Subject: running humanoid for road races

Hello,

We enter humanoid robots in road races and lend them to universities in between. We need a two-legged robot of human proportions that runs a half marathon, 21.1 km, in under an hour with nobody steering. Our own workshop will build about 50 a year.

It carries nothing and needn't grip anything. The target mass is 45 kg. Standing with everything fitted, it may be 2.2 m tall and 650 mm wide, to pass our van's side door. Our gait studies ask for 350 N m for moments at hip swing and knee while the foot is down, and 18 rad/s while the leg swings. Reckon with three times body weight at each landing, on dry asphalt, in air up to 30 °C.

Our chargers are for 72 V. The rules allow one battery change in a race, and one person must do it without tools.

It has to take two sensors that we own. The laser scanner is 92 mm across and 90 mm high, with four M4 threads on a 64 mm circle, and must look over the robot's head. The satellite antenna is 152 mm across, has a 5/8-11 thread, and needs open sky above it.

A marshal must be able to stop the robot by hand or by radio, to ISO 13850, stop category 1. One broken or shorted wire mustn't disable the stop. In the workshop the robot hangs from our hoist, whose spreader has two hooks 450 mm apart.

Parts and machining should stay under 60,000 euros a robot, bought parts included. For moulds and other special tools we have 15,000 euros in all.

Please tell us where you can't meet a figure.

Regards,
Race team

# The design

**What an hour on the road asks of a leg**

21.1 km in 3600 s is 5.9 m/s. A landing at three times 45 kg is 3 × 45 × 9.81 = 1.3 kN. I make the leg 950 mm long, so in stance the hip turns at about 5.9 / 0.95 = 6.2 rad/s. Hip swing and knee therefore need high torque at moderate speed and then high speed at low torque. The other joints steer and balance, and a smaller drive serves them.

**Keeping the knee's drive out of the knee**

A drive in the knee is simplest. But its stator and rotor alone, 0.935 kg, would add 0.935 × 0.38² = 0.135 kg m² to the thigh's swing. I put the knee drive on the hip axis, on the thigh's outer side, opposite the hip drive. A 50 mm crank and a 380 mm rod carry its torque down.

The crank stands square to the thigh at 65° of bend, the middle of the 0 to 130° range. There the rod carries 400 / 0.05 = 8 kN, and at both ends 8 / cos 65° = 19 kN. I estimate that it buckles at 25 kN. This also settles thigh and shank at 380 and 505 mm: with the lengths exchanged, the same rod would buckle at 25 × (380/505)² = 14 kN.

**Two gear stages in one ring**

The motor, 110 × 25 mm, gives 12 N m for a second and reaches 6750 rpm on 72 V. For 350 N m the ratio must be at least 350 / (12 × 0.95) = 31. For 18 rad/s it may be at most 707 / 18 = 39. One planetary stage with an 18-tooth sun in a 114-tooth ring gives only 7.3:1, and would need a 50 N m motor. Two stages in the same ring give 4.8 × 7.33 = 35.2:1, so 12 × 35.2 × 0.95 = 400 N m and 20 rad/s. Planets and suns are case-hardened 16MnCr5. The ring is 42CrMo4, shaped at 30 HRC, because hardening would warp its thin rim.

**Heat, length and current**

The motor holds 4.4 N m without end only with liquid cooling, which makes about 146 N m at the joint. An air-cooled motor of equal torque would be longer, and there's no room: the two hip drives end 17.5 mm from the middle plane. So coolant runs round each of the four stators. A 6 L/min pump gives each up to 1.5 L/min, which takes away about 90 W per kelvin. Two radiators and six fans sit in a backpack.

Each of these drives may draw 32 A for a second: 32 × 72 = 2.3 kW. I estimate that 1.8 kW reaches the joint. That is 400 N m up to 4.5 rad/s, but only about 290 N m at 6.2 rad/s.

**Hip, waist and ankle**

Seven smaller air-cooled drives turn waist, hip yaw, hip roll and ankles. A bought 36:1 gear set and an 80 mm motor give 4.5 × 36 × 0.93 = 150 N m. Yaw and roll also carry the pitch drive's 400 N m as a tilting moment, so they get 60 × 90 × 13 crossed roller bearings instead of 50 × 66 × 8.

The ankle drive sits 100 mm below the knee and works the foot through 28 mm levers and a rod inside the shank. The rod carries at most 7.3 kN, and I estimate buckling at 10 kN.

**Limbs as closed boxes**

Thigh and shank each consist of two 7075 halves, milled from plate and screwed along the rim. Castings would be cheaper apiece, but their tools would use up the budget at 100 legs a year. A dowel and a diamond pin line up each pair of halves, so the distance between the two holes may be 0.1 mm out. Sixteen M4 screws close the thigh and twelve the shank. The knee turns on a 25 mm pin in two rows of needles. Each row has a static rating of 31 kN for half of the rod's 19 kN.

**A torso round two batteries**

Two 72 V packs of 460 Wh slide in from the left between walls 104 mm apart, and latch. They give 920 W for an hour, or twice that with the change. The walls are 3 mm sheet cut by laser, with milled shelves between them.

The antenna needs the sky, so it stands on top, with the scanner under it between four 8 mm posts. With the antenna beside and below the scanner no posts would stand in the scanner's view, but the scanner would then hide part of the antenna's sky.

As there's nothing to grip, the arms only balance. Eight bought 30 N m modules on milled brackets do that.

**Stopping, wires and hoses**

Two switches in series feed the drives. Each has its own loop through the button and the radio receiver. An open loop tells the controller at once and is to cut the drives 4 s later. That is category 1 only if the robot has halted by then. To halt from 5.9 m/s within 1 s would take 0.6 g; at 0.3 g it takes 2 s, and 2 s are left to lower the robot to the ground. But with a failed controller the robot may run on for 4 × 5.9 = 24 m. That stays open: the power board must cut the drives as soon as the controller falls silent. At the button and the receiver, neighbouring pins belong to different loops, so a short between them also stops the robot. A broken wire opens its loop, and a shorted loop leaves the other working. But one wire alone tells the controller; shorted, it could leave the robot running until the cut, so it needs a second.

Each hip pitch and knee drive has its own 16 A fuse and AWG12 pair. Looms and hoses hang in loops behind the hips. Metal stops hold the waist to ±53°, before the hoses go taut.

**Making fifty a year**

Drive housings are turned so that the seats of gears and stator share one chucking. Brackets are milled from block. About twenty different covers, mostly 2 mm thick, are laser-sintered in nylon, because a mould for each would far exceed 15,000 euros. Only soles, plug boots and the antenna's dish need moulds, and these are simple. A carbon foot would be lighter but needs moulds and handwork, so the foot is a hollowed 7075 plate.

**Assembly and service**

Each drive starts with its housing and output bearing; gears, motor and board follow, and a cap closes it. The pelvis takes the yaw and waist drives, then come hips, thighs, shanks and feet. The torso frame, cooling pack, looms, covers, mast, batteries and arms follow. The hoses between torso, pelvis and legs are connected last, then filled and bled. A drive's board lies under its cap and can be reached without opening the gears.

**Check against the brief**

- Half marathon in under an hour, with nobody steering and one battery change: to be tested. The run's draw on 2 × 920 Wh must be worked out first.
- 45 kg: missed. I estimate 52 to 53 kg; the two thighs with knee drives and rods make up about 13 kg. I know no cheap way to save 7 to 8 kg; could you race with 53 kg?
- Height: met, 1910 of 2200 mm with straight legs. Width: met, 576 of 650 mm over the knee drives' guards.
- 350 N m with the foot down: missed. The drives give 400 N m, but only up to about 4.5 rad/s; at the hip's 6.2 rad/s in stance the bus limits them to about 290 N m. For 350 N m the limit must rise to 32 × 350 / 290 = 39 A at 72 V and, with the packs' 19 cells down to 3 V each, to 39 × 72 / 57 = 49 A. Fuses, wires and packs must be worked out for that.
- 18 rad/s in swing: missed with nearly empty packs. The drives reach 20 rad/s at 72 V, but only 20 × 57 / 72 = 16 rad/s at 57 V. A faster winding or field weakening must make up for that.
- Landings and grip on dry asphalt: to be tested. At 53 kg they reach 1.56 kN, and the ankle's 150 N m holds that only within 96 mm of its axis. The controller must land the foot accordingly.
- Air at 30 °C: to be tested, once the radiators are worked out for the drives' heat.
- 72 V: not shown. The packs are full at 80 V; do your chargers stop there, or at 84 V as many do? Battery change by one person without tools: to be tested. The packs latch by hand, but the left arm must first be swung clear of them.
- Sensors: both fit, the scanner looks over the hood, and the antenna is the highest part. Each post hides 9° of the scanner's view, and two thin cables behind it hide a little more.
- Stop: to be tested. No joint has a brake, so the robot sinks down once power is cut. The controller must first halt it and lower it to the ground, and tests must show that the switches' delay of 4 s is enough for this. ISO 13850 also wants yellow behind the button, where the shell is red.
- Hoist: to be tested. Two eyes 160 mm apart take two slings of fixed length, √(145² + 350²) = 379 mm from eye to hook, which go with each robot. They hold the spreader 350 mm above the eyes, about 100 mm clear of the antenna, lean 22.5° and pass the antenna's plate with about 30 mm to spare. With the spreader at 500 mm only about 10 mm would be left, and I estimate that a leg swung 20° sideways tilts the hanging robot enough to take 8 mm of that. The gap must still be checked with both legs swung out and the waist turned. The eyes must also be turned a quarter, as the slings lean out of their rings' plane.
- 60,000 euros: not costed. Bought gear sets and arm modules, laser-cut walls and printed covers serve it.
- 15,000 euros for tools: not costed. Milled limbs and covers without moulds serve it. Quotes, and your workshop's hours for 50 a year, must settle both sums before release.

Other points stay open. The shank's seam starts to slip at about 80 N m of twist by my estimate, and beyond that its screws bear sideways. The hip yaw drive can give 150 N m, so the seam needs more dowels. The hip cradle's ring is only 7 mm thick, as it lies between hip drive and thigh; its stress must still be worked out. The two hips can touch when both yaw far, so the controller must keep them apart.

The two slings aren't in the model that follows, and it doesn't have the higher current yet, nor the 4 s delay, but 1 s. I won't release the robot before that is settled and the stop and the hoist have passed their tests.

design.py (build123d, millimetres) builds the pieces and their assembly, and ends with product, the parts list, where each made piece names the folder of its shop programs. Part 1 of 5:

FILE: design.py
"""Running humanoid: 19 driven axes, four liquid-cooled leg drives, sensor mast.

Each link's frame has x to the rear, y to the robot's right and z up, with the robot standing straight.
"""
import functools
import math
from contextlib import contextmanager

from build123d import *


def polar(r, angle, at=(0, 0)):
    return at[0] + r * math.cos(math.radians(angle)), at[1] + r * math.sin(math.radians(angle))


def circle_of(count, d, first=0, at=(0, 0)):
    return [polar(d / 2, first + 360 * k / count, at) for k in range(count)]


def grid(xs, ys):
    return [(x, y) for x in xs for y in ys]


def both(v):
    return -v, v


# Skeleton
THIGH, SHANK, ANKLE_HEIGHT = 380, 505, 65
HIP_X, HIP_Y, LEG_Y, WAIST_X = -35, 66, 154, -52
SHOULDER_X, SHOULDER_Y, SHOULDER_Z = -10, 190, 608
UPPER_ARM, FOREARM = 235, 222
SIDES = {"left": -1, "right": 1}
# Each range is what the joint's own two links allow. The controller narrows two of them by the other joints: the hips' yaws add up to -23 to 16,
# or the two hips' drives meet; a shoulder's roll ends at 55 to 75, by its pitch, where the fin meets the torso's shell
RANGES = {"waist": (-50, 50), "hip yaw": (-25, 25), "hip roll": (-20, 20), "hip pitch": (-45, 100), "knee": (0, 130), "ankle": (-40, 40),
          "shoulder pitch": (-90, 90), "shoulder roll": (0, 90), "arm yaw": (-60, 60), "elbow": (0, 120)}

PELVIS_ROLL, PELVIS_PITCH = -5, -4
POSE = {"waist": -36,
        "left hip yaw": -12, "left hip roll": -2, "left hip pitch": -5, "left knee": 68, "left ankle": 9,
        "right hip yaw": 10, "right hip roll": -15, "right hip pitch": 89, "right knee": 82, "right ankle": -30,
        "left shoulder pitch": 45, "left shoulder roll": 4, "left arm yaw": -13, "left elbow": 97,
        "right shoulder pitch": 19, "right shoulder roll": 8, "right arm yaw": 0, "right elbow": 87}

# One stride of a side, in six phases from its heel strike; the other side follows half a stride later
GAIT = {"hip yaw": (10, 4, -4, -12, -4, 4), "hip roll": (-15, -4, 0, -2, 2, 0), "hip pitch": (91, 78, 22, -10, 20, 96), "knee": (83, 110, 100, 66, 125, 118),
        "ankle": (-30, -38, -36, 9, 20, -22), "shoulder pitch": (-40, -20, 30, 55, 30, -20), "shoulder roll": (22, 18, 10, 6, 10, 18),
        "arm yaw": (8, 4, -8, -13, -8, 4), "elbow": (70, 78, 94, 104, 94, 78)}
WAIST_SWING = (-30, -15, 15, 30, 15, -15)

# Fasteners and fits. Every screw in a metal thread goes in with medium threadlocker
PITCH = {2.5: 0.45, 3: 0.5, 4: 0.7, 5: 0.8, 6: 1.0}
CLEAR = {2.5: 2.9, 3: 3.4, 4: 4.5, 5: 5.5, 6: 6.6}
CAP_HEAD = {3: (5.5, 3, 2.5), 4: (7, 4, 3), 5: (8.5, 5, 4), 6: (10, 6, 5)}  # ISO 4762: across, high, key
BUTTON_HEAD = {3: (5.7, 1.65, 2), 4: (7.6, 2.2, 2.5), 5: (9.5, 2.75, 3), 6: (10.5, 3.3, 4)}  # ISO 7380
PRESS, HUB_PRESS, PLAY, BOND, LEAD_IN = 0.04, 0.06, 0.04, 0.05, 0.4  # on the diameter, except LEAD_IN; BOND is the gap for retaining compound
SNUG = 0.02  # interference of ground dowels in reamed holes, and of bearing rings that lie between shoulders
CUP_GRIP = 0.03  # a drawn cup takes its size from its seat, which is R6 in light metal
NIP = 0.03  # clamp rings and mounting faces are finished to suit each crossed roller bearing, so that the screws squeeze both its rings by this much
HALF_DOWEL, DOWEL_DEEP = (5, 10), 6  # the locating pins of limb halves and torso walls, and how deep they are pressed in
DIAMOND_HEAD = (4.97, 3.4, 6.9)  # over the lands, and the rhombus that leaves them 1 wide: the two holes' distance may be 0.1 out
DOWEL_POSITION = 0.02  # the zone that each hole's axis lies in, where three or four dowels share a drive's torque
G18, G18_PITCH = 9.7, 0.907  # pipe thread G1/8

# Main drive (hip pitch, knee)
MAIN_D, MAIN_LENGTH, MAIN_PILOT, MAIN_RECESS = 124, 104, 96, 30
MOUNT_Z = 3  # a drive's mounting face lies this far behind its output face
MAIN_MOUNT_D, MOUNT_HOLE = 111, 5.8  # coarse clearance, as pilot and dowels locate the drive
MAIN_MOUNT = circle_of(8, MAIN_MOUNT_D, 22.5)
MAIN_BOLTS = [polar(34, a + b) for a in range(0, 360, 90) for b in (30, 60)]
MAIN_DOWEL = [polar(22, 135)]
MAIN_BEARING, MAIN_BEARING_Z = (80, 96, 8), 5  # crossed roller CRBS808V, full complement, sealed, C0 15.5 kN
MAIN_FINS, MAIN_ROOT, MAIN_NOTCHES = range(23, 44, 5), 104, 20
# Two planetary stages share one ring: 4.8:1 and 7.33:1, together 35.2:1. At 400 N m the slow sun's flanks see 1170 MPa and the fast one's 1060
MODULE, RING_TEETH, BACKLASH = 0.8, 114, 0.06
SLOW = dict(sun=30, count=4, z=(14.6, 30.6), pin=16, race=22, washer=26)  # needle cages K16x22x16, C0 17.5 kN for 3.5 kN
FAST = dict(sun=18, count=3, z=(40.6, 48.6), pin=12, race=16, washer=21)  # needle cages K12x16x8
WASHER, FLOAT = 0.5, 0.1  # hardened thrust washers, and the end float on each side of a gear
RING_D, RING_RIM, RING_Z, RING_FLANGE, RING_FLANGE_Z = 100, 98, (13, 49.3), 119, (9, 11.5)  # the flange is bolted between bearing cap and housing
RING_DOWELS, BEARING_CAP_SCREWS = circle_of(4, MAIN_MOUNT_D), circle_of(4, MAIN_MOUNT_D, 45)
CAGE_Z, CAGE_BACK, CAGE_WINDOW = (SLOW["z"][0] - FLOAT - WASHER, SLOW["z"][1] + FLOAT + WASHER), 34.4, 40  # the slow planets' windows in the output flange
CARRIER_Z, PIN_SEAT, PIN_BORE, PIN_HEAD, SLOW_PIN_BORE = (35, FAST["z"][0] - FLOAT - WASHER), 11, 4, 1.2, (11, 4)
SUN_BORE, BUTTON, SUN_WASHER = 15, (16, 2.5, 12), (5, 15, 1)  # a bronze thrust button in each end of the sun: seat, depth, nose; thrust washer AS0515
COVER_D, COVER_Z, SHAFT_SEAL = 108, (50.3, 51.3), (17, 23, 3)  # the gears' room holds 25 g of polyurea EP grease NLGI 1
MAIN_MOTOR = dict(stator=110, gap=72, hub=62, stack=(56, 81), web=(54.5, 61), bearings=(62, 81), board=92, leads=42, terminal=3.5, turns=4,
                  nose=(SHAFT_SEAL[0], 49.6), socket=(10, 60), vents=13)
JACKET_BORE, JACKET_D, JACKET_Z, PORT_FACE = 117, 122, (50, 93), 68
JACKET_FINS, FIN_ROOT, FIN_GAP, FIN_END, FIN_RUN_OUT = range(53, 75, 7), 121, 3, 48, 40  # the grooves run out on a circle, at that angle from the ports
SEAL_GROOVES, CHANNELS, CHANNEL_WIDTH = (52, 77), (56, 67), 8
PORTS = [(-9, CHANNELS[0] + CHANNEL_WIDTH / 2), (9, CHANNELS[1] + CHANNEL_WIDTH / 2)]
PORT_THREAD, PORT_BORE, PORT_RELIEF = 6, 5, 118.2  # each port opens into a ramped relief, which passes the rear O-ring without touching it
HEAT_SEAT, GAP_PAD = -11, 1  # up to this x the end shield rises under the transistors
SWITCH_ROOM, SHUNT_ROOM = (14, 11.2), (11.8, 49)  # on the driver: each of the six transistors, in a row along that edge, and the three shunts behind them
SHIELD_D, SHIELD_Z, SHIELD_SCREW_Z, SHIELD_SCREWS = 112, 85.5, 88.8, (45, 135, 225, 315)
MAIN_CAP_SCREWS, MAIN_BOARD_D, MAIN_BOARD_SCREWS = circle_of(8, 105, 22.5), 92, circle_of(4, 83, 45)
MAIN_CAP_D, POWER_PLUG_Y, CAN_PLUG_Y = JACKET_BORE - 0.4, -5.5, 8.5
GUARD_SCREWS = [MAIN_CAP_SCREWS[k] for k in (1, 3, 4, 6)]

SMALL_D, SMALL_LENGTH, SMALL_RECESS, SMALL_RATIO = 94, 72, 20, 36
# Its output bearing stands out of the housing as the pilot, and the link's lip clamps the outer ring against the housing's shoulder.
# Waist and ankle: crossed roller CRBS508V, C0 9.8 kN. Hip: RB6013, C0 24.3 kN, twice what 400 N m of pitch torque and a landing ask
SMALL_OUTPUT = dict(bearing=(50, 66, 8), face=0, mount=MOUNT_Z, clamp=53.6, lip=61, bolt=5, grip=4, bolts=circle_of(6, 38, 30), dowel=[polar(19, 180)])
HIP_OUTPUT = dict(bearing=(60, 90, 13), face=-5, mount=7, clamp=68, lip=80, bolt=6, grip=6, bolts=circle_of(9, 49, 20), dowel=[polar(15, 180)])
BEARING_BACK, CLAMP_RING, SLIP = 9, 1, 0.01  # SLIP: play of bearing rings and dowels that are pushed in by hand
SMALL_MOUNT, SMALL_DOWELS, SMALL_DOWEL_DEEP = circle_of(6, 84, 30), circle_of(3, 84), 6  # the dowels take the housing's torque into the link
HIP_MOUNT = [polar(51, a + b) for a in (0, 180) for b in range(-60, 61, 24)]
HIP_FLANGE_D, HIP_FLATS, HIP_FLANGE = 110, 100, 6
# The bought gear set: ring h6; a 4.5:1 output stage of four planets, 9 wide (1180 MPa at 150 N m), and an 8:1 input stage, 5 wide
SET_D, SET_BORE, SET_Z, SET_SUN, SET_PEGS, SET_PIN_Z, SET_PINS = 78, 71, (11, 35), (11.3, 29.5), circle_of(3, 36), 26.5, (0, 90, 180, 270)
SET_PEG_D, SET_PEG_SEAT = 6, 6.1  # retaining compound fills the gap, so that the carrier centres itself on its planets and all three pegs bear, 58 MPa at 150 N m
SMALL_MOTOR = dict(stator=80, gap=52, hub=43, stack=(39.5, 52.5), web=(36, 41), bearings=(42, 50), board=61, leads=33, terminal=1.7, turns=3.5,
                   nose=(16, SET_Z[1]), socket=(8, 41), vents=7)
SMALL_BACK, SMALL_CAP_SCREWS, SMALL_BOARD_D, SMALL_BOARD_SCREWS = 58.5, circle_of(6, 87, 30), 76, circle_of(4, 68, 45)
RIB_PITCH, RIB_GAP, SMALL_BAND, ANKLE_GUARD_SCREWS = 3.5, 2.3, 49, [SMALL_CAP_SCREWS[k] for k in (0, 5)]
MAIN_CLAMP_D = 83.5  # each output bearing's inner ring lies between its flange's shoulder and a clamp ring under the link's hub
ROD_D, ROD_SEAT, SHAFT_BORE, HUB_SEAT, BOARD = 4, 4.02, 5, 14, 1.6  # encoder rod, rotor shaft and boards
SUN_GRIP = 0.03  # interference of a first sun's shank in its rotor shaft
ENCODER_SPIGOT = (7, 4)  # an aluminium hub carries the rotor's magnet, so that no steel lies round the output's
BALL_BEARINGS = {"6901": (12, 15.8, 24, 6), "6800": (10, 12.9, 19, 5)}  # bore, over the inner ring, outside, width

# Pelvis and hips; heights from the hip axes
PELVIS_Z, CUP_D, CUP_BEVEL, CUP_TOP, POST_TOP = (101, 107), 124, 109, 135, 182
YAW_FACE, ROLL_FACE, HIP_SEAT = 104, 66, HIP_OUTPUT["mount"] - HIP_OUTPUT["face"]  # the drives' output faces, and their mounting faces behind them
PELVIS_THROUGH = [(x, side * (HIP_Y + y)) for x, y in HIP_MOUNT if y < -40 for side in (-1, 1)]  # the threads clear of the bevel run through
WAIST_FACE, WAIST_PLUGS, NECK_D = 254, 60, 112
# Two lugs on the waist housing and two under the torso base meet just past each end of the range, while the hoses are still slack.
# The angle past the range, the circle round the lugs, and their height
WAIST_OVERRUN, WAIST_STOP_D, WAIST_STOP = 3, 75, 2.6
WAIST_RELIEF = [(SMALL_D + 2, 224), (103, 228), (103, 246), (SMALL_D + 2, 250)]
WAIST_FEET = [(WAIST_X + x, y) for x, y in ((-38, -45), (-38, 45), (59, -9), (59, 9))]
SPINE_END, MANIFOLD_Z, MANIFOLD = 58, (141, 167), (18, 64, 20)
MANIFOLD_SCREWS, GALLERY, PORT_PITCH = grid(both(5), [-2]), (8, 9), 17
IMU_AT, IMU_SCREWS = (-72, 0), [(0, -14), (0, 14)]
APRON_X, PELVIS_FRONT = -116, WAIST_FEET[0][0] - 7
PELVIS_COVER = [(0, -HIP_Y, 68), (0, HIP_Y, 68), (APRON_X + 6, 32, 6), (APRON_X + 6, -32, 6)]
PELVIS_ROOF, COVER_WALL = [(140, 175), (38, 222)], 2
APRON_SCREWS, SADDLE_SCREWS = [(-20, 128), (20, 128)], [(28, 0)]
YAW_PLATE, ROLL_RING, CRADLE_BACK = (81, 98), (59, ROLL_FACE + HIP_SEAT), (41, 58)
CRADLE_RING = (LEG_Y - HIP_Y - 35.5, LEG_Y - HIP_Y - 28.5)
CRADLE_COLLAR = (12, 12, -8)  # round the rear of the hip drive: how much wider than the ring, how high, and the x where its two horns end
CRADLE_RELIEF = (-4, 55)  # inboard of this y the hub carries little, and is cut back to this x
HIP_PORTS, KNEE_PORTS = 45, 90  # where the coolant ports point, from the rear upward

# Thigh: x to the rear, y up, z from the leg's middle plane; outlines are circles (x, y, r)
THIGH_EDGE, THIGH_FACE, HUB_FACE, HUB_WALL, CHEEK = 13, 24, 28, 20, 18
THIGH_OUTLINE = [(-4, 3, 76), (-81, -95, -300), (-59, -320, 6), (0, -THIGH, 26), (9, -308, -150), (27, -165, -600)]
THIGH_CROWN = [(-1, 0, 66), (-71, -95, -300), (-51, -326, 4), (0, -THIGH, 23), (-14, -300, -60), (-11, -128, -150)]
THIGH_TERRACES, SHANK_TERRACES, SKIN = (11, 14.5, 18, 20, 22), (6.5, 9.5, 13, 15.2), 2  # heights of the floors inside
CROWN_SCREWS = [polar(71, a, (-4, 3)) for a in (10, 55, 95)]  # from outside, as the hip cradle covers the inside
THIGH_SCREWS = [*(polar(71, a, (-4, 3)) for a in (125, 137.5, 150, 162.5, 175)), (-75.5, -50), (-74.5, -115), (-70, -185), (-65.5, -250), (7, -285), (15.5, -215), (29.5, -140), (52, -58)]
THIGH_DOWELS, SHANK_DOWELS = [polar(71, -20, (-4, 3)), (11, -250)], [(4, -35), (7.3, -400)]  # a dowel and a diamond pin line the halves' bores up
CABLE_IN, CABLE_OUT = ((-24, -84), (-24, -98)), ((-27, -262), (-27, -276))  # the ankle's cable runs inside the thigh
KNEE_CRANK, KNEE_SQUARE, KNEE_PIN_D = 50, 65, 25  # the crank is square to the thigh at this bend
# A lug in the thigh's fork stops the shank just past each end of the range, before the rod meets its crank or the knee pin.
# The angle past the range, the length of the lug's front face, and where its root ends
KNEE_OVERRUN, STOP_FACE, STOP_ROOT = 0.5, 12, -280
# Each cheek of the shank runs on the knee pin in a full row of 29 needles: C0 31 kN, for half of the rod's 19 kN
NEEDLE, KNEE_RING, KNEE_WASHER = (3, 9.8), (35, 38, 1.2), 42  # the needles' size; their ring's seat, and its flange across and thick
# The rods' eyes hold spherical plain bearings with a PTFE fabric liner, ISO 12240-1: GE15 at the knee, C 47.5 kN; GE12 at the ankle, C 30 kN.
# ring: its diameter and width; slot: half the fork's gap; seat: where the lower pin's head and circlip lie
KNEE_EYE = dict(pin=15, ball=22, ring=(26, 9), radius=19, half=5.5, slot=6.05, seat=15, groove=14.3, clip=23, bore=7)
ANKLE_EYE = dict(pin=12, ball=18, ring=(22, 7), radius=14.5, half=4.5, slot=5.05, seat=8.6, groove=11.5, clip=19.5, bore=5)
BALL_PLAY, BALL_GRIP, CLIP_GROOVE = 0.05, 0.01, 1.1  # a ball's end play on each side; the pins are m6, so that only the ball's face slides
# Each crank's pin and its seat. No anvil reaches behind the ankle's crank, so its pin is f7 in H7, and is pushed in by hand with retaining compound
KNEE_CRANK_FIT = dict(pin=KNEE_EYE["pin"] + BALL_GRIP, seat=KNEE_EYE["pin"] - SNUG, join="press")
ANKLE_CRANK_FIT = dict(pin=ANKLE_EYE["pin"] - 0.03, seat=ANKLE_EYE["pin"], join="glue")
# Both cranks are forked round their rods, and run in a second bearing opposite the drive: HN2016 at the knee, HK2012 at the ankle, on inner rings IR17x20x16
KNEE_FORK, ANKLE_FORK, JOURNAL, CRANK_BEARING, KNEE_CUP = 17, 10.5, (17, 16), (20, 26, 12), (17.5, 33.5)

# Shank and foot
SHANK_EDGE, SHANK_FACE, SHANK_WALL, SHANK_SEAT, ANKLE_DRIVE = 8, 17, 13, 6.5, (18, -100)
KNEE_LEVER = polar(KNEE_CRANK, 180 - KNEE_SQUARE)
SHANK_OUTLINE = [(0, 0, 24), (*KNEE_LEVER, 17), (-32, 2, -6.6), (-57, 26, 2), (-71, -52, -12), (-41, -150, -300), (-35, -440, -100), (-36, -462, 4),
                 (-14, -480, -12), (0, -SHANK, 16), (8, -458, -100), (25, -225, -600), (46, -142, -12), (*ANKLE_DRIVE, 48), (20, -48, -14)]
SHANK_CROWN = [(0, 0, 23), (*KNEE_LEVER, 16), (-31, -1, -6.6), (-55, 20, 1.5), (-64, -52, -12), (-36, -150, -300), (-32, -440, -100), (-34, -462, 3.5),
               (-12.5, -479, -12), (0, -SHANK, 15), (3, -450, -100), (2, -225, -300), (44.5, -142, -12), (*ANKLE_DRIVE, 47), (19, -49, -14)]
SHANK_ROOM = [(-90, -478), (90, -478), (90, -50), (-6, -50, 20), (-34, -12), (-90, -12)]
SHANK_SCREWS = [(-55, 10), (-65, -52), (-41, -140), (-35, -255), (-34.2, -301), (-33.4, -347), (-35.5, -461), (5, -452), (12.4, -345), (17.5, -275), (28.5, -198), (38, -158)]
DISC_D, DISC_SCREWS, DISC_HOLLOW = 84, circle_of(6, 76, 0), (33, 62, -2, 7)
ANKLE_CRANK, ANKLE_PIN_D, LUG_HALF = 28, 12, 10
ANKLE_ROD = math.hypot(ANKLE_DRIVE[0], SHANK + ANKLE_DRIVE[1])
END_PLAY = 0.15  # on each side of the knee and the ankle
WASHER_SEAT, SHANK_CHEEKS = CHEEK - 1 - END_PLAY, (KNEE_EYE["slot"], LUG_HALF + 1 + END_PLAY)  # half the gaps for the knee's rod and for the foot
TOE, HEEL, FOOT_HALF, FOOT_TOP, SOLE_TOP, SOLE_EDGE = -164, 132, 30, -33, -53, 8
SOLE_PLATE = 1.5  # closes the foot's pockets behind the tread
RUBBER_TOP = SOLE_TOP - SOLE_PLATE
CLEVIS_SCREWS, SOLE_SCREWS = grid((-78, 22), both(13.5)), grid((TOE + 16, TOE + 34, HEEL - 16), both(14))

# Torso frame; x from the waist axis, z from the hip axes
BASE_Z, WALL_X, WALL = (262, 270), (-62, 42), 3
WEB_Y, WEB = 50, 8  # the base's two side webs brace the walls up to the first shelf
BASE_SCREWS, BASE_DOWELS = grid(both(WEB_Y), (266, 292, 318, 344)), grid(both(WEB_Y), [279])
SHELF_Z, SHELF, SHELF_HALF, SHELF_SCREWS = (352, 448, 544), 8, 104, both(90)
SHOULDER_PLATE, SHOULDER_SCREWS, TOP_Z = (88, 96), (572, 620), (644, 649)
WALL_SCREWS = BASE_SCREWS + grid(SHELF_SCREWS, [z + SHELF / 2 for z in SHELF_Z]) + grid(both(92), SHOULDER_SCREWS)
TOP_SCREWS, STUDS, STUD_TOP = grid((-36, 16), both(92)), grid([SHOULDER_X], both(80)), 686
BATTERY, BATTERY_Y, SOCKET_SCREWS = (103.4, 87.4), (-134, 70), grid(both(19), [87])
CHEST_SCREWS, BACK_SCREWS = [*grid(both(104), [400]), *grid(both(30), [628])], grid(both(103), (400, 530))
BELLY_SCREWS, RUMP_SCREWS = grid(both(88), [340]), [*grid(both(103), [372]), *grid(both(40), [273])]
COMPUTER, COMPUTER_Z, CONTROLLER, CONTROLLER_Z, CAMERA_Z = (104, 80, 40), 500, (96, 64, 26), 402, 590
POWER_BOARD, POWER_BOARD_Z, POWER_SCREWS, SPACER = (150, 130), 475, grid(both(69), both(37)), 7
ARM_PLUG_X, COMPUTER_PLUG_X, CONTROLLER_PLUG_X, PELVIS_PLUG_X, LEG_PLUG_X, ANKLE_PLUG_X = 62, -36, -22, 13.5, 45, 61
POWER_PEGS = (grid((*both(ARM_PLUG_X), COMPUTER_PLUG_X), [60.2]) + grid([CONTROLLER_PLUG_X + dx for dx in both(6.85)], [-60.2])
              + grid((*both(ANKLE_PLUG_X), *(PELVIS_PLUG_X + dx for dx in both(8.4))), [-58.5]) + grid(both(LEG_PLUG_X), [-56.5]))  # Micro-Fit 3.0, Mini-Fit Jr and Mega-Fit headers

# Torso shell: the corners of its facets, on the right side
CHIN, BELLY, STERNUM, EYE, COLLAR = (-82, 55, 258), (-106, 64, 305), (-129, 46, 420), (-139, 55, 490), (-104, 32, 630)
CORNER, SHELL_WALL, SHELL_ROUND, SHELL_SPLIT, BOSS_SEAT = (-97, 138, 555), 2, 9, 386, 3
FACETS = [((0, 145, 0), (9, 145, 0), (0, 145, 9)), (EYE, COLLAR, CORNER), (EYE, STERNUM, CORNER), (STERNUM, BELLY, CORNER), (CORNER, (-66, 147, 560), (-70, 125, 350)),
          (CHIN, BELLY, (-70, 125, 350)), ((0, 147, 600), (40, 147, 600), (0, 130, 350)), ((0, 130, 345), (40, 130, 345), (0, 80, 258)),
          ((52, 147, 600), (94, 102, 600), (52, 130, 350)), ((0, 147, 644), (40, 147, 644), (0, 60, 686)),
          ((-104, 60, 622), (-50, 60, 686), (-48, 147, 628)), ((94, 80, 620), (45, 60, 686), (34, 147, 630))]
RIDGE = [CHIN, BELLY, STERNUM, EYE, COLLAR, (-60, 0, 684), (52, 0, 684), (96, 0, 622), (88, 0, 305), (70, 0, 258)]
HOOD_RIDGE = [(-109, 0, 600), (-108, 0, 690), (-124, 0, 726), (-22, 0, 762), (22, 0, 744), (84, 0, 640)]
HOOD_FACETS = [((-112, 66, 590), (-112, 45, 695), (20, 60, 680)), ((-112, 45, 695), (-122, 24, 726), (-20, 42, 732)),
               ((-122, 24, 726), (-22, 20, 762), (-20, 42, 732)), ((20, 60, 680), (22, 22, 744), (80, 40, 646))]
HOOD_SEAM, HOOD_HOLES, BUTTONS_Z, BUTTONS_Y = ((-39, 732), (-46, 676)), [(-44, 728), (-28, 726)], 654, 9
FACE_X, DOME_Z, DOME_D, HOOD_SCREWS = -92, 692, 56, grid([20], both(24))

# Backpack and mast
PACK_X, PACK_HALF, TRAY_Z, TRAY = (84, 172), 93, (322, 606), 8
RADIATOR, RADIATOR_X, RADIATOR_Y, FAN, FAN_HOLES = (80, 28), 124, 58, (80, 15), 71.5
FANS_Z, TRAY_SCREWS = (385, 468, 551), both(70)
PUMP_AT, RESERVOIR_INLET, PUMP_SCREWS, HANDLE_SCREWS = (112, 0), (37, -16), grid(both(22), both(22)), grid((128, 156), both(36))
PUMP_OUTLET, RADIATOR_PORTS, FILLER_AT, FILLER_D = (26, -20), both(15), (141, 0), 28
STANDPIPE, STANDPIPE_TOP, FILLER_NECK, SUMP_FLOOR = (FILLER_AT[0] - PUMP_AT[0], FILLER_AT[1]), TRAY_Z[1] - TRAY_Z[0] + 6, 20, 12
PUMP_INSERT, PORT_INSERT = (4, 8), (13, 8)  # the reservoir's brass threads, M3 and G1/8: across and long
BAFFLE, BAFFLE_SCREWS, BAFFLE_GROMMET = 1.5, grid(both(47), [z + TRAY / 2 for z in TRAY_Z]), (0, 580)
RESISTOR_Z, RESISTOR_SCREWS = 426, grid(both(18.5), both(17.5))
RECEIVER, LINK_RADIO = (52, 40, 16), (30, 44, 26)
MAST_X, DECK_Z, DECK_HALF, TRUSS_Y, SHEET = 25, (762, 770), 62, 46, 2.5
MAST_POSTS, LIDAR, LIDAR_SCREWS, DISH_Z = circle_of(4, 104, 45), (86, 90), circle_of(4, 64), (868, 910)
PLANE_SCREWS = circle_of(4, 168, 45)  # beside the antenna, where a key reaches them
TRUSS_TOP, TRUSS_FOOT, STAY_SCREWS, COAX_AT = [(82, 766), (104, 766)], [(136, 624), (148, 624)], (-6, 6), (53, 0)

# Arms; y points away from the body
MODULE_D, MODULE_LENGTH, OUTPUT_D = 57, 50, 35  # bought joint module
MODULE_BACK, MODULE_FRONT, MODULE_BOLTS = circle_of(4, 38, 45), circle_of(4, 50, 45), circle_of(4, 27, 45)
BACK_DOWELS, FRONT_DOWELS, OUTPUT_DOWELS = (circle_of(2, d) for d in (38, 50, 22))  # the module has each pair twice, crosswise
PITCH_FACE = SHOULDER_Y - SHOULDER_PLATE[1] - MODULE_LENGTH
YAW_BACK, STEM, BLADE = -62, (14, 19), (22, 26)
PAULDRON_SCREWS, SLEEVE_SCREWS, BLADE_SCREWS = grid([-8], (-75, -100)), grid([0], (-140, -172)), grid([0], (-85, -115, -145))
# Cover sections: z, x from and to, y from and to, fullness
PAULDRON = [(-128, -36, 36, -34, 34, 2.4), (-90, -42, 44, -35, 38, 2.7), (-45, -46, 52, -35, 41, 3), (0, -46, 52, -35, 42, 3), (40, -40, 44, -35, 39, 2.8), (86, -30, 34, -35, 31, 2.6)]
SLEEVE = [(-206, -25, 25, -24, 26, 3), (-170, -30, 31, -29, 30, 2.7), (-138, -34, 34, -32, 32, 2.3), (-124, -31, 31, -31, 31, 2), (-112.5, -29, 29, -29, 29, 2)]
CUFF = [(-214, -12, 12, 5, 30, 3), (-150, -16, 16, -1, 31, 3), (-80, -21, 21, -10, 31, 3), (-36, -24, 24, -16, 32, 3.5), (20, -24, 24, -16, 32, 3.5)]

ADD, CUT, KEEP = Mode.ADD, Mode.SUBTRACT, Mode.INTERSECT
FRONT = Plane.YZ  # sketch (y, z), heights along x
SIDE = Plane.XZ  # sketch (x, z), heights toward the left


# ---------------------------------------------------------------- Sketches and features

def mirrored(half):
    """Corners of an outline that is symmetric about its upright axis."""
    return [*half, *((-c[0], *c[1:]) for c in reversed(half))]


def disc(d, at=(0, 0)):
    return Face(Wire.make_circle(d / 2, Plane(origin=at)))


def chained(bends):
    """A face from corners (one point) and arcs (three points), joined by straight lines."""
    edges = []
    for bend, after in zip(bends, bends[1:] + bends[:1]):
        if len(bend) == 3:
            edges.append(Edge.make_three_point_arc(*bend))
        if (after[0] - bend[-1]).length > 1e-6:
            edges.append(Edge.make_line(bend[-1], after[0]))
    face = Face(Wire(edges))
    return face if face.normal_at().Z > 0 else -face


def outline(corners, radius=0):
    """A face through corners (x, y) or (x, y, radius)."""
    points, bends = [Vector(*c[:2]) for c in corners], []
    for k, corner in enumerate(corners):
        p, r = points[k], corner[2] if len(corner) > 2 else radius
        a, b = (points[k - 1] - p).normalized(), (points[(k + 1) % len(points)] - p).normalized()
        half = math.acos(max(-1, a.dot(b))) / 2
        bends.append([p + a * (r / math.tan(half)), p + (a + b).normalized() * (r / math.sin(half) - r), p + b * (r / math.tan(half))] if r else [p])
    return chained(bends)


def panel(x0, x1, y0, y1, radius=0):
    return outline([(x0, y0), (x1, y0), (x1, y1), (x0, y1)], radius)


def tangents(circles):
    """The direction of the outward normal on each straight of a band round circles."""
    return [math.degrees(math.atan2(b[1] - a[1], b[0] - a[0]) - math.acos((a[2] - b[2]) / math.dist(a[:2], b[:2]))) for a, b in zip(circles, circles[1:] + circles[:1])]


def wrap(stations, inset=0):
    """The face inside a band laid anticlockwise round circles (x, y, r) and through corners (x, y, -r) that are eased with r."""
    normals, bends = tangents([(x, y, max(r, 0)) for x, y, r in stations]), []
    for k, (x, y, r) in enumerate(stations):
        sweep = (normals[k] - normals[k - 1]) % 360
        if r < 0:
            sweep, r = (sweep - 360, r) if sweep > 180 else (sweep, -r)
            x, y = polar(-r / math.cos(math.radians(sweep / 2)), normals[k - 1] + sweep / 2, (x, y))
        bends.append([Vector(polar(r - inset, normals[k - 1] + sweep * f, (x, y))) for f in (0, 0.5, 1)])
    return chained(bends)


def slot(a, b, width):
    return wrap([(*a, width / 2), (*b, width / 2)])


def eased(sketch, radius, ledge=0):
    """What a cutter of that radius reaches of the sketch's largest face."""
    face = max(sketch.faces(), key=lambda f: f.area)
    return Face(face.outer_wire().offset_2d(-radius - ledge).offset_2d(radius))


def slab(sketch, z0, z1, mode=ADD, on=Plane.XY):
    """Extrudes a sketch, or a list of them, between two heights over a plane."""
    faces = [on.offset(min(z0, z1)) * f for s in (sketch if isinstance(sketch, list) else [sketch]) for f in s.faces()]
    extrude(faces, amount=abs(z1 - z0), dir=on.z_dir, mode=mode)


def posts(spots, d, z0, z1, on=Plane.XY):
    slab([disc(d, p) for p in spots], z0, z1, ADD, on)


def drill(spots, d, z0, z1, on=Plane.XY):
    slab([disc(d, p) for p in spots], z0, z1, CUT, on)


def tap(spots, size, mouth, end, on=Plane.XY):
    """Blind threads, with the core hole running two pitches further."""
    drill(spots, size, mouth, end, on)
    drill(spots, size - PITCH[size], end, end + math.copysign(2 * PITCH[size], end - mouth), on)


def ream(spots, d, mouth, end, on=Plane.XY):
    """Blind dowel holes, with the pilot hole running further."""
    drill(spots, d, mouth, end, on)
    drill(spots, round(math.ceil(10 * d) / 10 - 0.2, 1), end, end + math.copysign(1.6, end - mouth), on)


def sunk(spots, size, mouth, seat, end, on=Plane.XY, head=CAP_HEAD):
    """Counterbored clearance holes."""
    drill(spots, math.ceil(head[size][0] + 0.3), mouth, seat, on)
    drill(spots, CLEAR[size], seat, end, on)


def turn(profile, edge=LEAD_IN, mode=ADD):
    """Revolves (diameter, z) corners, listed up the outside and down the bore; square outer corners get a lead-in."""
    points, corners = [Vector(c[0] / 2, c[1]) for c in profile], []
    for k, p in enumerate(points):
        a, b = points[k - 1] - p, points[(k + 1) % len(points)] - p
        if edge and p.X and len(profile[k]) == 2 and abs(a.dot(b)) < 1e-6 and b.cross(a).Z > 0 and min(a.length, b.length) > 2.4 * edge:
            corners += [tuple(p + way.normalized() * edge)[:2] for way in (a, b)]
        else:
            corners.append((p.X, p.Y, *profile[k][2:]))
    revolve(Plane.XZ * outline(corners), Axis.Z, mode=mode)


def steps(z, *lands):
    """Profile corners of a row of diameters: (d, the z where it ends), starting at z."""
    corners = []
    for d, end in lands:
        corners, z = corners + [(d, z), (d, end)], end
    return corners


def grooved(d, root, width, starts):
    return [land for z in starts for land in ((d, z), (root, z + width))]


def ring(bore, outside, z0, z1, edge=0):
    with BuildPart() as part:
        turn([(outside, z0), (outside, z1), (bore, z1), (bore, z0)], edge)
    return part.part


def other_hand(piece, about):
    with BuildPart() as part:
        add(piece)
        mirror(about=about, mode=Mode.REPLACE)
    return part.part


def gear(teeth, tip, root, thinning):
    """Involute spur teeth at 20 degrees, one centred on +x."""
    base = MODULE * teeth / 2 * math.cos(math.radians(20))
    roll = lambda r: math.tan(math.acos(min(base / r, 1))) - math.acos(min(base / r, 1))
    half = lambda r: math.degrees((math.pi / 2 - thinning / MODULE) / teeth + roll(MODULE * teeth / 2) - roll(r))
    foot, bends = max(base, root / 2), []
    radii = (foot, 0.6 * foot + 0.2 * tip, tip / 2)
    for k in range(teeth):
        at = lambda r, side: Vector(polar(r, 360 * k / teeth + side * half(r)))
        flanks = [[at(r, -1) for r in radii], [at(r, 1) for r in reversed(radii)]]
        bends += [[at(root / 2, -1)], *flanks, [at(root / 2, 1)]] if root / 2 < base else flanks
    return chained(bends)


def make_screw(standard, size, length):
    across, high, key = (CAP_HEAD if standard == "ISO4762" else BUTTON_HEAD)[size]
    crown = [(across, 0.9 * high), (0.9 * across, high)] if standard == "ISO4762" else [(across, 0.15 * high), (0.9 * across, 0.4 * high), (0.45 * across, high)]
    with BuildPart() as part:
        turn([(0, -length), (size, -length), (size, 0), (across, 0), *crown, (0, high)], 0)
        slab(outline(circle_of(6, key / math.cos(math.pi / 6))), 0.45 * high, high, CUT)
    return part.part


def make_dowel(d, length):
    return ring(0, d, 0, length, d / 10)


def make_diamond_pin():
    """Its shank is pressed in like a dowel; the head bears on two lands, along y."""
    (d, length), (head, wide, long) = HALF_DOWEL, DIAMOND_HEAD
    with BuildPart() as part:
        turn([(0, 0), (d, 0), (d, DOWEL_DEEP, 0), (head, DOWEL_DEEP), (head, length), (0, length)], d / 10)
        slab(disc(2 * long) - outline([(wide / 2, 0), (0, long / 2), (-wide / 2, 0), (0, -long / 2)]), DOWEL_DEEP, length, CUT)
    return part.part


def make_lock_nut():
    with BuildPart() as part:
        slab(outline(circle_of(6, 7 / math.cos(math.pi / 6))), 0, 3.2)
        posts([(0, 0)], 6.6, 3.2, 5)
        drill([(0, 0)], 4, 0, 5)
    return part.part


# ---------------------------------------------------------------- Drives

def radial(angle):
    """The plane whose heights run outward from a drive's axis; its sketch is (across, z)."""
    return Plane(origin=(0, 0, 0), x_dir=(*polar(1, angle + 90), 0), z_dir=(*polar(1, angle), 0))


def planet_teeth(stage):
    return (RING_TEETH - stage["sun"]) // 2


def stage_ratio(stage):
    return 1 + RING_TEETH / stage["sun"]


def planets(stage):
    return circle_of(stage["count"], MODULE * (stage["sun"] + planet_teeth(stage)))


def spokes(spots, width, inward=1, outward=1.3):
    """Slots that run from spots along their radii."""
    return [slot((inward * x, inward * y), (outward * x, outward * y), width) for x, y in spots]


def lead_spots(motor):
    return [(-math.sqrt(motor["leads"] ** 2 - y * y), y) for y in (-12, 0, 12)]


def make_main_housing():
    front, back, seat = RING_FLANGE_Z[1], MAIN_MOTOR["board"], JACKET_BORE - 2 * PLAY
    outside = steps(front, *grooved(MAIN_D, MAIN_ROOT, 3.2, MAIN_FINS), (MAIN_D, JACKET_Z[0]),
                    *grooved(seat, 114.7, 2, SEAL_GROOVES[:1]), *grooved(seat, 113.5, CHANNEL_WIDTH, CHANNELS), *grooved(seat, 114.7, 2, SEAL_GROOVES[1:]), (seat, back))
    inside = steps(back, (SHIELD_D, SHIELD_Z), (MAIN_MOTOR["stator"] + BOND, MAIN_MOTOR["stack"][0]), (COVER_D, COVER_Z[0]), (RING_RIM, RING_Z[0] + 2.5), (RING_D + 0.4, front))
    notches = disc(MAIN_D + 20) - disc(MAIN_ROOT) - spokes(MAIN_MOUNT, 10, 0.9, 1.4) - spokes(BEARING_CAP_SCREWS, 6.4, 0.9, 1)
    with BuildPart() as part:
        turn(outside + inside)
        slab([eased(notch, 3.2) for notch in notches.faces()], front, MAIN_NOTCHES, CUT)  # notched band
        tap(MAIN_MOUNT, 5, front, front + 8.5)
        tap(BEARING_CAP_SCREWS, 3, front, front + 8)
        for angle in SHIELD_SCREWS:
            drill([(0, SHIELD_SCREW_Z)], CLEAR[3], SHIELD_D / 2 - 1, MAIN_D / 2, radial(angle))
        slab(panel(-20, 20, CHANNELS[0] + CHANNEL_WIDTH, CHANNELS[1]), 56.8, 60, CUT, radial(180))  # the coolant crosses to the return channel
    return part.part


def make_bearing_cap():
    """Clamps the output bearing in the ring gear. Four dowels take the ring's torque through it into the link."""
    back = RING_FLANGE_Z[0]
    with BuildPart() as part:
        turn(steps(1, (MAIN_PILOT - PLAY, MOUNT_Z), (MAIN_D, back)) + steps(back, (RING_D, MAIN_BEARING_Z + NIP), (91, 1)))
        drill(MAIN_MOUNT, MOUNT_HOLE, MOUNT_Z, back)
        drill(RING_DOWELS, 5 - SNUG, MOUNT_Z, back)
        sunk(BEARING_CAP_SCREWS, 3, MOUNT_Z, MOUNT_Z + 3.2, back)
        drill(circle_of(16, MAIN_D + 4, 11.25), 8.5, MOUNT_Z, back)  # notched band
    return part.part


def port_relief(z):
    return [(JACKET_BORE, z - 4.2), (PORT_RELIEF, z - 2.7), (PORT_RELIEF, z + 2.7), (JACKET_BORE, z + 4.2)]


def make_jacket():
    front, back = JACKET_Z
    bore = [(JACKET_BORE + 1, front), (JACKET_BORE, front + 1.5), *(corner for _, z in PORTS for corner in port_relief(z)), (JACKET_BORE, back)]
    groove = disc(MAIN_D + 8) - disc(FIN_ROOT) - outline([(0, 0), *(polar(200, a) for a in both(FIN_END))]) + [disc(FIN_RUN_OUT, polar((FIN_ROOT + FIN_RUN_OUT) / 2, a)) for a in both(FIN_END)]
    with BuildPart() as part:
        slab(disc(JACKET_D), front, back)
        slab(wrap([(0, 0, MAIN_D / 2), (PORT_FACE - 3, -16, 3), (PORT_FACE - 3, 16, 3)]), front, 80)
        for z in JACKET_FINS:
            slab(groove, z, z + FIN_GAP, CUT)
        turn([(0, front), *bore, (0, back)], 0, CUT)  # the taper leads it over the O-rings
        drill(PORTS, G18, PORT_FACE - PORT_THREAD, PORT_FACE, radial(0))  # G1/8 ports
        drill(PORTS, G18 - G18_PITCH, PORT_FACE - PORT_THREAD - 2 * G18_PITCH, PORT_FACE - PORT_THREAD, radial(0))
        drill(PORTS, PORT_BORE, 54, PORT_FACE, radial(0))
        for angle in SHIELD_SCREWS:
            drill([(0, SHIELD_SCREW_Z)], CLEAR[3], 57, JACKET_D / 2 + 1, radial(angle))
        drill(circle_of(16, JACKET_D + 6, 11.25), 8.5, 83, back)  # notched band
    return part.part


def make_main_flange():
    """It is the slow planets' cage too: four posts carry a second cheek, so that each pin is held at both ends"""
    (floor, roof), window = CAGE_Z, panel(*both(CAGE_WINDOW / 2), *CAGE_Z, 4.2)
    bore = steps(CAGE_BACK, (MODULE * (SLOW["sun"] + 2) + 1.4, floor), (SUN_WASHER[1] + 0.2, floor - SUN_WASHER[2]), (0, 6), (MAIN_RECESS, 0))
    with BuildPart() as part:
        turn(steps(0, (MAIN_BEARING[0] + SNUG, RING_Z[0]), (MAIN_CLAMP_D, CAGE_BACK)) + [(*corner, 0) for corner in bore[:4]] + bore[4:])
        for on in (FRONT, SIDE):
            slab(window, -50, 50, CUT, on)
        drill([(0, 0)], ROD_SEAT, 0, floor)
        drill(planets(SLOW), SLOW["pin"] - SNUG, 0, CAGE_BACK)
        drill(planets(SLOW), SLOW["pin"] + 2.5, 0, PIN_HEAD + FLOAT)
        tap(MAIN_BOLTS, 6, 0, floor + 2)
        drill(MAIN_DOWEL, 5 - SNUG, 0, floor + 1)
    return part.part


def make_clamp_ring(bearing, outside, width):
    return ring(bearing[0] + 0.1, outside, 0, width + NIP, 0.3 if width > CLAMP_RING else 0)


def ring_teeth():
    return Rot(0, 0, 180 / RING_TEETH) * gear(RING_TEETH, MODULE * (RING_TEETH + 2.5), MODULE * (RING_TEETH - 1.7), -BACKLASH)


def spur(teeth):
    return gear(teeth, MODULE * (teeth + 2), MODULE * (teeth - 2.5), BACKLASH)


def make_ring_gear():
    """It is also the output bearing's seat: steel on steel, so the fit holds when warm."""
    front, (low, high), pilot = MAIN_BEARING_Z + 0.5, RING_FLANGE_Z, RING_D - PLAY
    with BuildPart() as part:
        turn(steps(front, (pilot, low), (RING_FLANGE, high), (pilot, RING_Z[0] + 2), (RING_RIM - PLAY, RING_Z[1]))
             + steps(RING_Z[1], (80, RING_Z[0]), (MAIN_BEARING[1] - SLIP, front)))
        slab(ring_teeth(), *RING_Z, CUT)
        drill(MAIN_MOUNT, CLEAR[5], low, high)
        drill(BEARING_CAP_SCREWS, CLEAR[3], low, high)
        drill(RING_DOWELS, 5 + SLIP, low, high)
    return part.part


def make_planet(stage):
    with BuildPart() as part:
        slab(spur(planet_teeth(stage)), *stage["z"])
        drill([(0, 0)], stage["race"] + SNUG, *stage["z"])
        if stage is FAST:
            drill(circle_of(6, 26), 5.5, *stage["z"])  # lighter, and the grease passes
    return part.part


def make_planet_washer(stage):
    return ring(stage["pin"] + 0.3, stage["washer"], 0, WASHER)


def make_needle_cage(stage):
    return ring(stage["pin"] + SLIP, stage["race"] + SLIP, *stage["z"])


def make_slow_pin():
    """Pressed through both cheeks from the output face, where the link's hub covers its head. Its closed end keeps the grease in."""
    seat, (bore, floor) = PIN_HEAD + FLOAT, SLOW_PIN_BORE
    with BuildPart() as part:
        turn([(0, FLOAT)] + steps(FLOAT, (SLOW["pin"] + 2, seat), (SLOW["pin"], CAGE_BACK)) + [(bore, CAGE_BACK, 0), (bore, floor), (0, floor - 2)], 0.3)
    return part.part


def make_fast_pin():
    """Pressed in up to its shoulder, which sets the planet's end float."""
    (foot, shoulder), head = CARRIER_Z, FAST["z"][1] + FLOAT
    with BuildPart() as part:
        turn([(0, foot)] + steps(foot, (PIN_SEAT + PRESS, shoulder), (FAST["pin"], head), (19.5, head + PIN_HEAD)) + [(0, head + PIN_HEAD)])
        drill([(0, 0)], PIN_BORE, foot, head + PIN_HEAD)
    return part.part


def spline_hole():
    return gear(SLOW["sun"], MODULE * (SLOW["sun"] + 2.2), MODULE * (SLOW["sun"] - 1.8), 0)


def make_carrier():
    with BuildPart() as part:
        slab(wrap([c for k, p in enumerate(planets(FAST)) for c in ((*p, 10.5), (*polar(32, 60 + 120 * k), -24))]), *CARRIER_Z)
        drill(planets(FAST), PIN_SEAT, *CARRIER_Z)
        slab(spline_hole(), *CARRIER_Z, CUT)
    return part.part


def make_sun():
    """It floats between its planets with the first carrier, which is splined on its rear end."""
    front, back, (seat, deep, _) = SLOW["z"][0], CARRIER_Z[1], BUTTON
    with BuildPart() as part:
        slab(spur(SLOW["sun"]), front, back)
        drill([(0, 0)], SUN_BORE, front, back)
        drill([(0, 0)], seat, front, front + deep)
        drill([(0, 0)], seat, back - deep, back)
    return part.part


def make_thrust_button():
    """Two hold sun and first carrier endwise: one runs on the flange's hardened washer, the other on the pinion's end"""
    seat, deep, nose = BUTTON
    with BuildPart() as part:
        turn(steps(-deep, (seat + PRESS, 0), (nose, WASHER)) + [(ROD_D + 1.5, WASHER, 0), (ROD_D + 1.5, -deep, 0)], 0.3)
    return part.part


def make_gear_cover():
    """Shuts the gears' grease off from the winding. Its rim is set in sealant under the stator, and its boss holds the shaft seal"""
    (front, back), rim, top, boss = COVER_Z, COVER_D - BOND, MAIN_MOTOR["stack"][0] - FLOAT, COVER_Z[0] + 0.5 + SHAFT_SEAL[2]
    with BuildPart() as part:
        turn(steps(front, (rim, top)) + steps(top, (SHAFT_SEAL[1] + 4, boss), (SHAFT_SEAL[1] - PRESS, front + 0.5), (SHAFT_SEAL[0] + 2, front)), 0.3)
        slab(disc(COVER_D - 3) - disc(SHAFT_SEAL[1] + 4), back, top, CUT)
    return part.part


def shaft_lands(motor):
    front, rear = motor["bearings"]
    return (HUB_SEAT + HUB_PRESS, front), (12.01, front + 6), (11.6, rear), (10.01, rear + 5)


def make_rotor_shaft(motor):
    """The first sun's shank is pressed into its nose."""
    lands, (nose, front), (socket, floor) = shaft_lands(motor), motor["nose"], motor["socket"]
    end = lands[-1][1]
    with BuildPart() as part:
        turn([(0, front)] + steps(front, (nose, motor["web"][0]), *lands) + [(0, end)])
        drill([(0, 0)], SHAFT_BORE, front, end)
        drill([(0, 0)], socket, front, floor)
        drill([(0, 0)], ENCODER_SPIGOT[0], end - ENCODER_SPIGOT[1] - 0.5, end)
    return part.part


def sun_shank(motor, front):
    """The shank behind a first sun's teeth, and the bore for the encoder rod."""
    root, (d, floor) = motor["nose"][1], motor["socket"]
    turn([(0, root - 1), (d + SUN_GRIP, root - 1, 0), (d + SUN_GRIP, floor - 0.5), (0, floor - 0.5)])
    drill([(0, 0)], SHAFT_BORE, front, floor)

def make_pinion_shaft():
    with BuildPart() as part:
        slab(spur(FAST["sun"]), FAST["z"][0], MAIN_MOTOR["nose"][1])
        sun_shank(MAIN_MOTOR, FAST["z"][0])
    return part.part


def make_set_sun():
    with BuildPart() as part:
        posts([(0, 0)], *SET_SUN, SET_Z[1])
        sun_shank(SMALL_MOTOR, SET_SUN[1])
    return part.part


def make_encoder_hub():
    """z is measured from the rotor shaft's end."""
    d, deep = ENCODER_SPIGOT
    with BuildPart() as part:
        turn(steps(-deep, (d - BOND, 0), (12, 1), (10, 4)) + [(SHAFT_BORE, 4, 0), (SHAFT_BORE, -deep, 0)], 0.3)
    return part.part


def make_rotor_hub(motor):
    (front, floor), (start, end) = motor["web"], motor["stack"]
    with BuildPart() as part:
        turn(steps(front, (motor["hub"] + 3, start), (motor["hub"] - BOND, end)) + steps(end, (motor["hub"] - 4, floor), (HUB_SEAT, front)))
        drill(circle_of(6, (motor["hub"] + HUB_SEAT) / 2), motor["vents"], front, floor)
    return part.part


def make_stator(motor):
    (start, end), turns = motor["stack"], motor["turns"]
    with BuildPart() as part:
        turn(steps(start - turns, (motor["stator"] - 7, start), (motor["stator"], end), (motor["stator"] - 7, end + turns))
             + steps(end + turns, (motor["gap"] + 3, end), (motor["gap"], start), (motor["gap"] + 3, start - turns)), 0)
        posts(lead_spots(motor), motor["terminal"], end + turns, motor["board"] + BOARD + 1)  # phase terminals
        posts(lead_spots(motor), 5.9, end + turns, motor["board"] - 2)  # their sleeves fill the end shield's holes, which clock the stator before its bond sets
        chamfer(part.edges().filter_by_position(Axis.Z, motor["board"] - 2.1, motor["board"] - 1.9).filter_by(lambda edge: edge.length > 12), 1)
    return part.part


def make_rotor(motor):
    return ring(motor["hub"], motor["gap"] - 1, *motor["stack"])


def board_well(d, screws):
    return disc(d) - spokes(screws, 7)


def shield_features(motor, rim, well, floor, board_screws):
    """An end shield: bearing boss, web, rim and the posts of the driver board. The rear bearing is bonded against its shoulder; the front one floats."""
    (front, rear), back = motor["bearings"], motor["board"]
    turn(steps(front, (28, motor["stack"][1] + motor["turns"] + 0.5), *rim) + steps(back, (17, rear + 5), (19.02, front + 6.3), (24 + SLIP, front)))
    slab(eased(board_well(well, board_screws), 3.2), floor, back, CUT)
    drill(lead_spots(motor), 6, rear, back)
    drill(board_screws, 3, rear, back)


def make_main_shield():
    """Its rim lies in thermal paste in the cooled housing."""
    with BuildPart() as part:
        shield_features(MAIN_MOTOR, [(SHIELD_D - 2 * PLAY, MAIN_MOTOR["board"])], 98, MAIN_MOTOR["board"] - GAP_PAD, MAIN_BOARD_SCREWS)
        slab(eased(board_well(98, MAIN_BOARD_SCREWS) & panel(HEAT_SEAT, 60, -60, 60), 3.2, 0.2), MAIN_MOTOR["bearings"][1] + 6.5, MAIN_MOTOR["board"], CUT)
        drill(MAIN_CAP_SCREWS, 3, SHIELD_Z, MAIN_MOTOR["board"])
        for angle in SHIELD_SCREWS:
            tap([(0, SHIELD_SCREW_Z)], 3, SHIELD_D / 2, SHIELD_D / 2 - 7, radial(angle))
    return part.part


def make_small_shield():
    with BuildPart() as part:
        shield_features(SMALL_MOTOR, [(SMALL_MOTOR["stator"] - PLAY, SMALL_BACK), (SMALL_D, SMALL_MOTOR["board"])], 77, SMALL_MOTOR["board"] - 3, SMALL_BOARD_SCREWS)
        drill(SMALL_CAP_SCREWS, CLEAR[3], SMALL_BACK, SMALL_MOTOR["board"])
    return part.part


def plug_notch(d):
    return panel(d / 2 - 17, d, -15, 15, 3.2)


def cap_features(d, rim, roof, top, screws):
    """A driver's cap: scallops for its screws, a pocket for the board and a notch for the plugs."""
    posts([(0, 0)], d, rim, top)
    slab(eased(disc(d - 3.6) - spokes(screws, 9.6), 3.2), rim, roof, CUT)
    slab(plug_notch(d), rim, top, CUT)
    slab(spokes(screws, 6.6), rim + 4, top, CUT)
    drill(screws, CLEAR[3], rim, top)


def make_main_cap():
    with BuildPart() as part:
        cap_features(MAIN_CAP_D, MAIN_MOTOR["board"], MAIN_LENGTH - 1.5, MAIN_LENGTH, MAIN_CAP_SCREWS)
    return part.part


def make_small_cap():
    with BuildPart() as part:
        cap_features(SMALL_D, SMALL_MOTOR["board"], SMALL_LENGTH - 3.5, SMALL_LENGTH, SMALL_CAP_SCREWS)
        slab([panel(-50, 50, k * RIB_PITCH - RIB_GAP / 2, k * RIB_PITCH + RIB_GAP / 2) for k in range(-10, 11)], SMALL_LENGTH - 2, SMALL_LENGTH, CUT)  # cooling ribs
    return part.part


def make_plug_boot(d, rim, top, plug):
    """Shuts a cap's notch once the plugs are in, and is set in silicone round their leads; plug: the width and top of the power plug's arch"""
    with BuildPart() as part:
        slab(plug_notch(d) & disc(d), rim, top)
        slab(disc(d - 3.6), rim, top - 3, CUT)
        slab(panel(0, d, *(POWER_PLUG_Y + dy for dy in both(plug[0] / 2))), rim, rim + plug[1], CUT)
        slab(panel(0, d, *(CAN_PLUG_Y + dy for dy in both(3))), rim, rim + 7.5, CUT)
    return part.part


MAIN_BOOT, SMALL_BOOT = (MAIN_CAP_D, MAIN_MOTOR["board"], MAIN_LENGTH, (16.2, 10.5)), (SMALL_D, SMALL_MOTOR["board"], SMALL_LENGTH, (11, 7.5))


def housing_features(output, *flange):
    """The gear set's ring slides in, is turned until its four pins enter, and is bonded."""
    fins = *grooved(SMALL_D, 83, 3, (15, 19.5, 30.5)), *grooved(SMALL_D, 84, 3, (35, 39.5)), *grooved(SMALL_D, 84, SMALL_BAND - 44, [44])
    shoulder = [(output["lip"], BEARING_BACK)] if output["lip"] < SET_D else [(SET_BORE + 1, BEARING_BACK + 0.5), (output["lip"], BEARING_BACK)]
    turn(steps(output["mount"], *flange, *fins, (SMALL_D, SMALL_BACK))
         + steps(SMALL_BACK, (SMALL_MOTOR["stator"] + BOND, SMALL_MOTOR["stack"][0]), (SET_D + BOND, SET_Z[0]), *shoulder, (output["bearing"][1] - SNUG, output["mount"])))
    tap(SMALL_CAP_SCREWS, 3, SMALL_BACK, SMALL_BACK - 7.5)
    for angle in SET_PINS:
        drill([(0, SET_PIN_Z)], 5 - SNUG, SET_D / 2 - 1, SMALL_D / 2, radial(angle))


def make_small_housing():
    with BuildPart() as part:
        housing_features(SMALL_OUTPUT)
        tap(SMALL_MOUNT, 4, MOUNT_Z, 12.2)
        ream(SMALL_DOWELS, 5 - SNUG, MOUNT_Z, MOUNT_Z + SMALL_DOWEL_DEEP)
        drill(circle_of(12, SMALL_D + 4, 15), 12, SMALL_BAND, SMALL_BACK)  # notched band
    return part.part


def make_hip_housing():
    front = HIP_OUTPUT["mount"]
    with BuildPart() as part:
        housing_features(HIP_OUTPUT, (HIP_FLANGE_D, front + HIP_FLANGE))
        slab(panel(-60, 60, *both(HIP_FLATS / 2)), front, SMALL_BACK, KEEP)
        drill(HIP_MOUNT, CLEAR[4], front, front + HIP_FLANGE)
    return part.part


def make_small_flange(output):
    face, back = output["face"], SET_Z[0]
    with BuildPart() as part:
        turn(steps(face, (output["bearing"][0] + SNUG, BEARING_BACK), (output["clamp"], back)) + steps(back, (0, 6), (SMALL_RECESS, face)))
        drill([(0, 0)], ROD_SEAT, face, back)
        drill(output["bolts"], output["bolt"], face, back)
        drill(SET_PEGS, SET_PEG_SEAT, face, back)
        drill(output["dowel"], 4 - SNUG, face, back)
    return part.part


def make_set_ring():
    with BuildPart() as part:
        turn(steps(SET_Z[0], (SET_D, SET_Z[1])) + steps(SET_Z[1], (SET_BORE, SET_Z[0])))
        for angle in SET_PINS:
            drill([(0, SET_PIN_Z)], 5 + SLIP, SET_D / 2 - 3, SET_D / 2 + 1, radial(angle))
    return part.part


def make_set_carrier():
    front, back = SET_Z[0], SET_Z[1] - 0.5
    with BuildPart() as part:
        turn(steps(front, (SMALL_OUTPUT["clamp"], front + 0.5), (SET_BORE - 1, back)) + steps(back, (SET_SUN[0] + 0.2, SET_SUN[1] - 0.5), (SHAFT_BORE, front)))
        posts(SET_PEGS, SET_PEG_D, front - 8, front)
    return part.part


def make_encoder_rod(motor):
    with BuildPart() as part:
        turn([(0, 6)] + steps(6, (ROD_D, motor["board"] - 4)) + [(0, motor["board"] - 4)], 0.3)
    return part.part


def make_driver_board(d, screws, motor):
    with BuildPart() as part:
        slab(disc(d), 0, BOARD)
        drill(screws, 3.2, 0, BOARD)
        drill(lead_spots(motor), motor["terminal"] + 0.3, 0, BOARD)
    return part.part


def make_gap_pad():
    """Leads the heat of transistors and shunts from the board to the end shield."""
    back = HEAT_SEAT - SWITCH_ROOM[0]
    with BuildPart() as part:
        slab(panel(back, HEAT_SEAT, *both(3 * SWITCH_ROOM[1])) + panel(back - SHUNT_ROOM[0], back, *both(SHUNT_ROOM[1] / 2)), MAIN_MOTOR["board"] - GAP_PAD, MAIN_MOTOR["board"])
    return part.part


def make_roller_ring(size, outer):
    bore, outside, width = size
    middle = (bore + outside) / 2
    return ring(middle + 0.05, outside, 0, width, 0.5) if outer else ring(bore, middle - 0.05, 0, width, 0.5)


def make_ball_ring(number, outer):
    bore, middle, outside, width = BALL_BEARINGS[number]
    return ring(middle + 0.1, outside, 0, width) if outer else ring(bore, middle, 0, width)


def make_elbow_fitting():
    """Swivel push-in elbow, G1/8; the hose leaves along +x."""
    with BuildPart() as part:
        posts([(0, 0)], G18, -5, 0)
        slab(outline(circle_of(6, 15)), 0, 4)
        turn([(0, 4), (12, 4), (12, 17, 3), (0, 17)], 0)
        posts([(0, 11)], 11.5, 0, 15, FRONT)
        drill([(0, 0)], 6, -5, 11)
        drill([(0, 11)], 6.2, -3.5, 15, FRONT)
    return part.part


def make_straight_fitting():
    with BuildPart() as part:
        turn([(0, -5)] + steps(-5, (G18, 0), (12, 15)) + [(0, 15)])
        slab(outline(circle_of(6, 15)), 0, 6)
        drill([(0, 0)], 6, -5, 15)
    return part.part


def make_tie_mount():
    """The cable lies along x, on the bridge."""
    with BuildPart() as part:
        slab(panel(-5.5, 5.5, -5.5, 5.5, 1.5), 0, 1)
        slab(panel(-3.5, 3.5, 1, 3.6) - panel(-2, 2, 1, 2.4), -2, 2, ADD, SIDE)
    return part.part


# ---------------------------------------------------------------- Pelvis and hips

def turned_by(spots, angle, at=(0, 0)):
    return [polar(math.hypot(*p), math.degrees(math.atan2(p[1], p[0])) + angle, at) for p in spots]


def output_hub(output, face, back, clock, on=Plane.XY):
    """What bolts to a small drive's output: hub, pilot, bolt circle and a dowel."""
    way = math.copysign(1, face - back)
    posts([(0, 0)], output["clamp"], back, face, on)
    posts([(0, 0)], SMALL_RECESS - PLAY, face, face + 2 * way, on)
    drill([(0, 0)], 14, back, face + 2 * way, on)
    if output is HIP_OUTPUT:
        drill([(0, 0)], 20, back, face - 3 * way, on)
    sunk(turned_by(output["bolts"], clock), output["bolt"], back, face - output["grip"] * way, face, on)
    drill(turned_by(output["dowel"], clock), 4.1, back, face, on)


def drive_seat(output, at, seat, through, on=Plane.XY):
    """What a small drive bolts to: the bore for its bearing, and the lip that clamps the outer ring."""
    deep = output["mount"] - output["face"] - CLAMP_RING - NIP
    drill([at], output["bearing"][1] + SLIP, seat, seat + math.copysign(deep, through - seat), on)
    drill([at], output["lip"], seat, through, on)
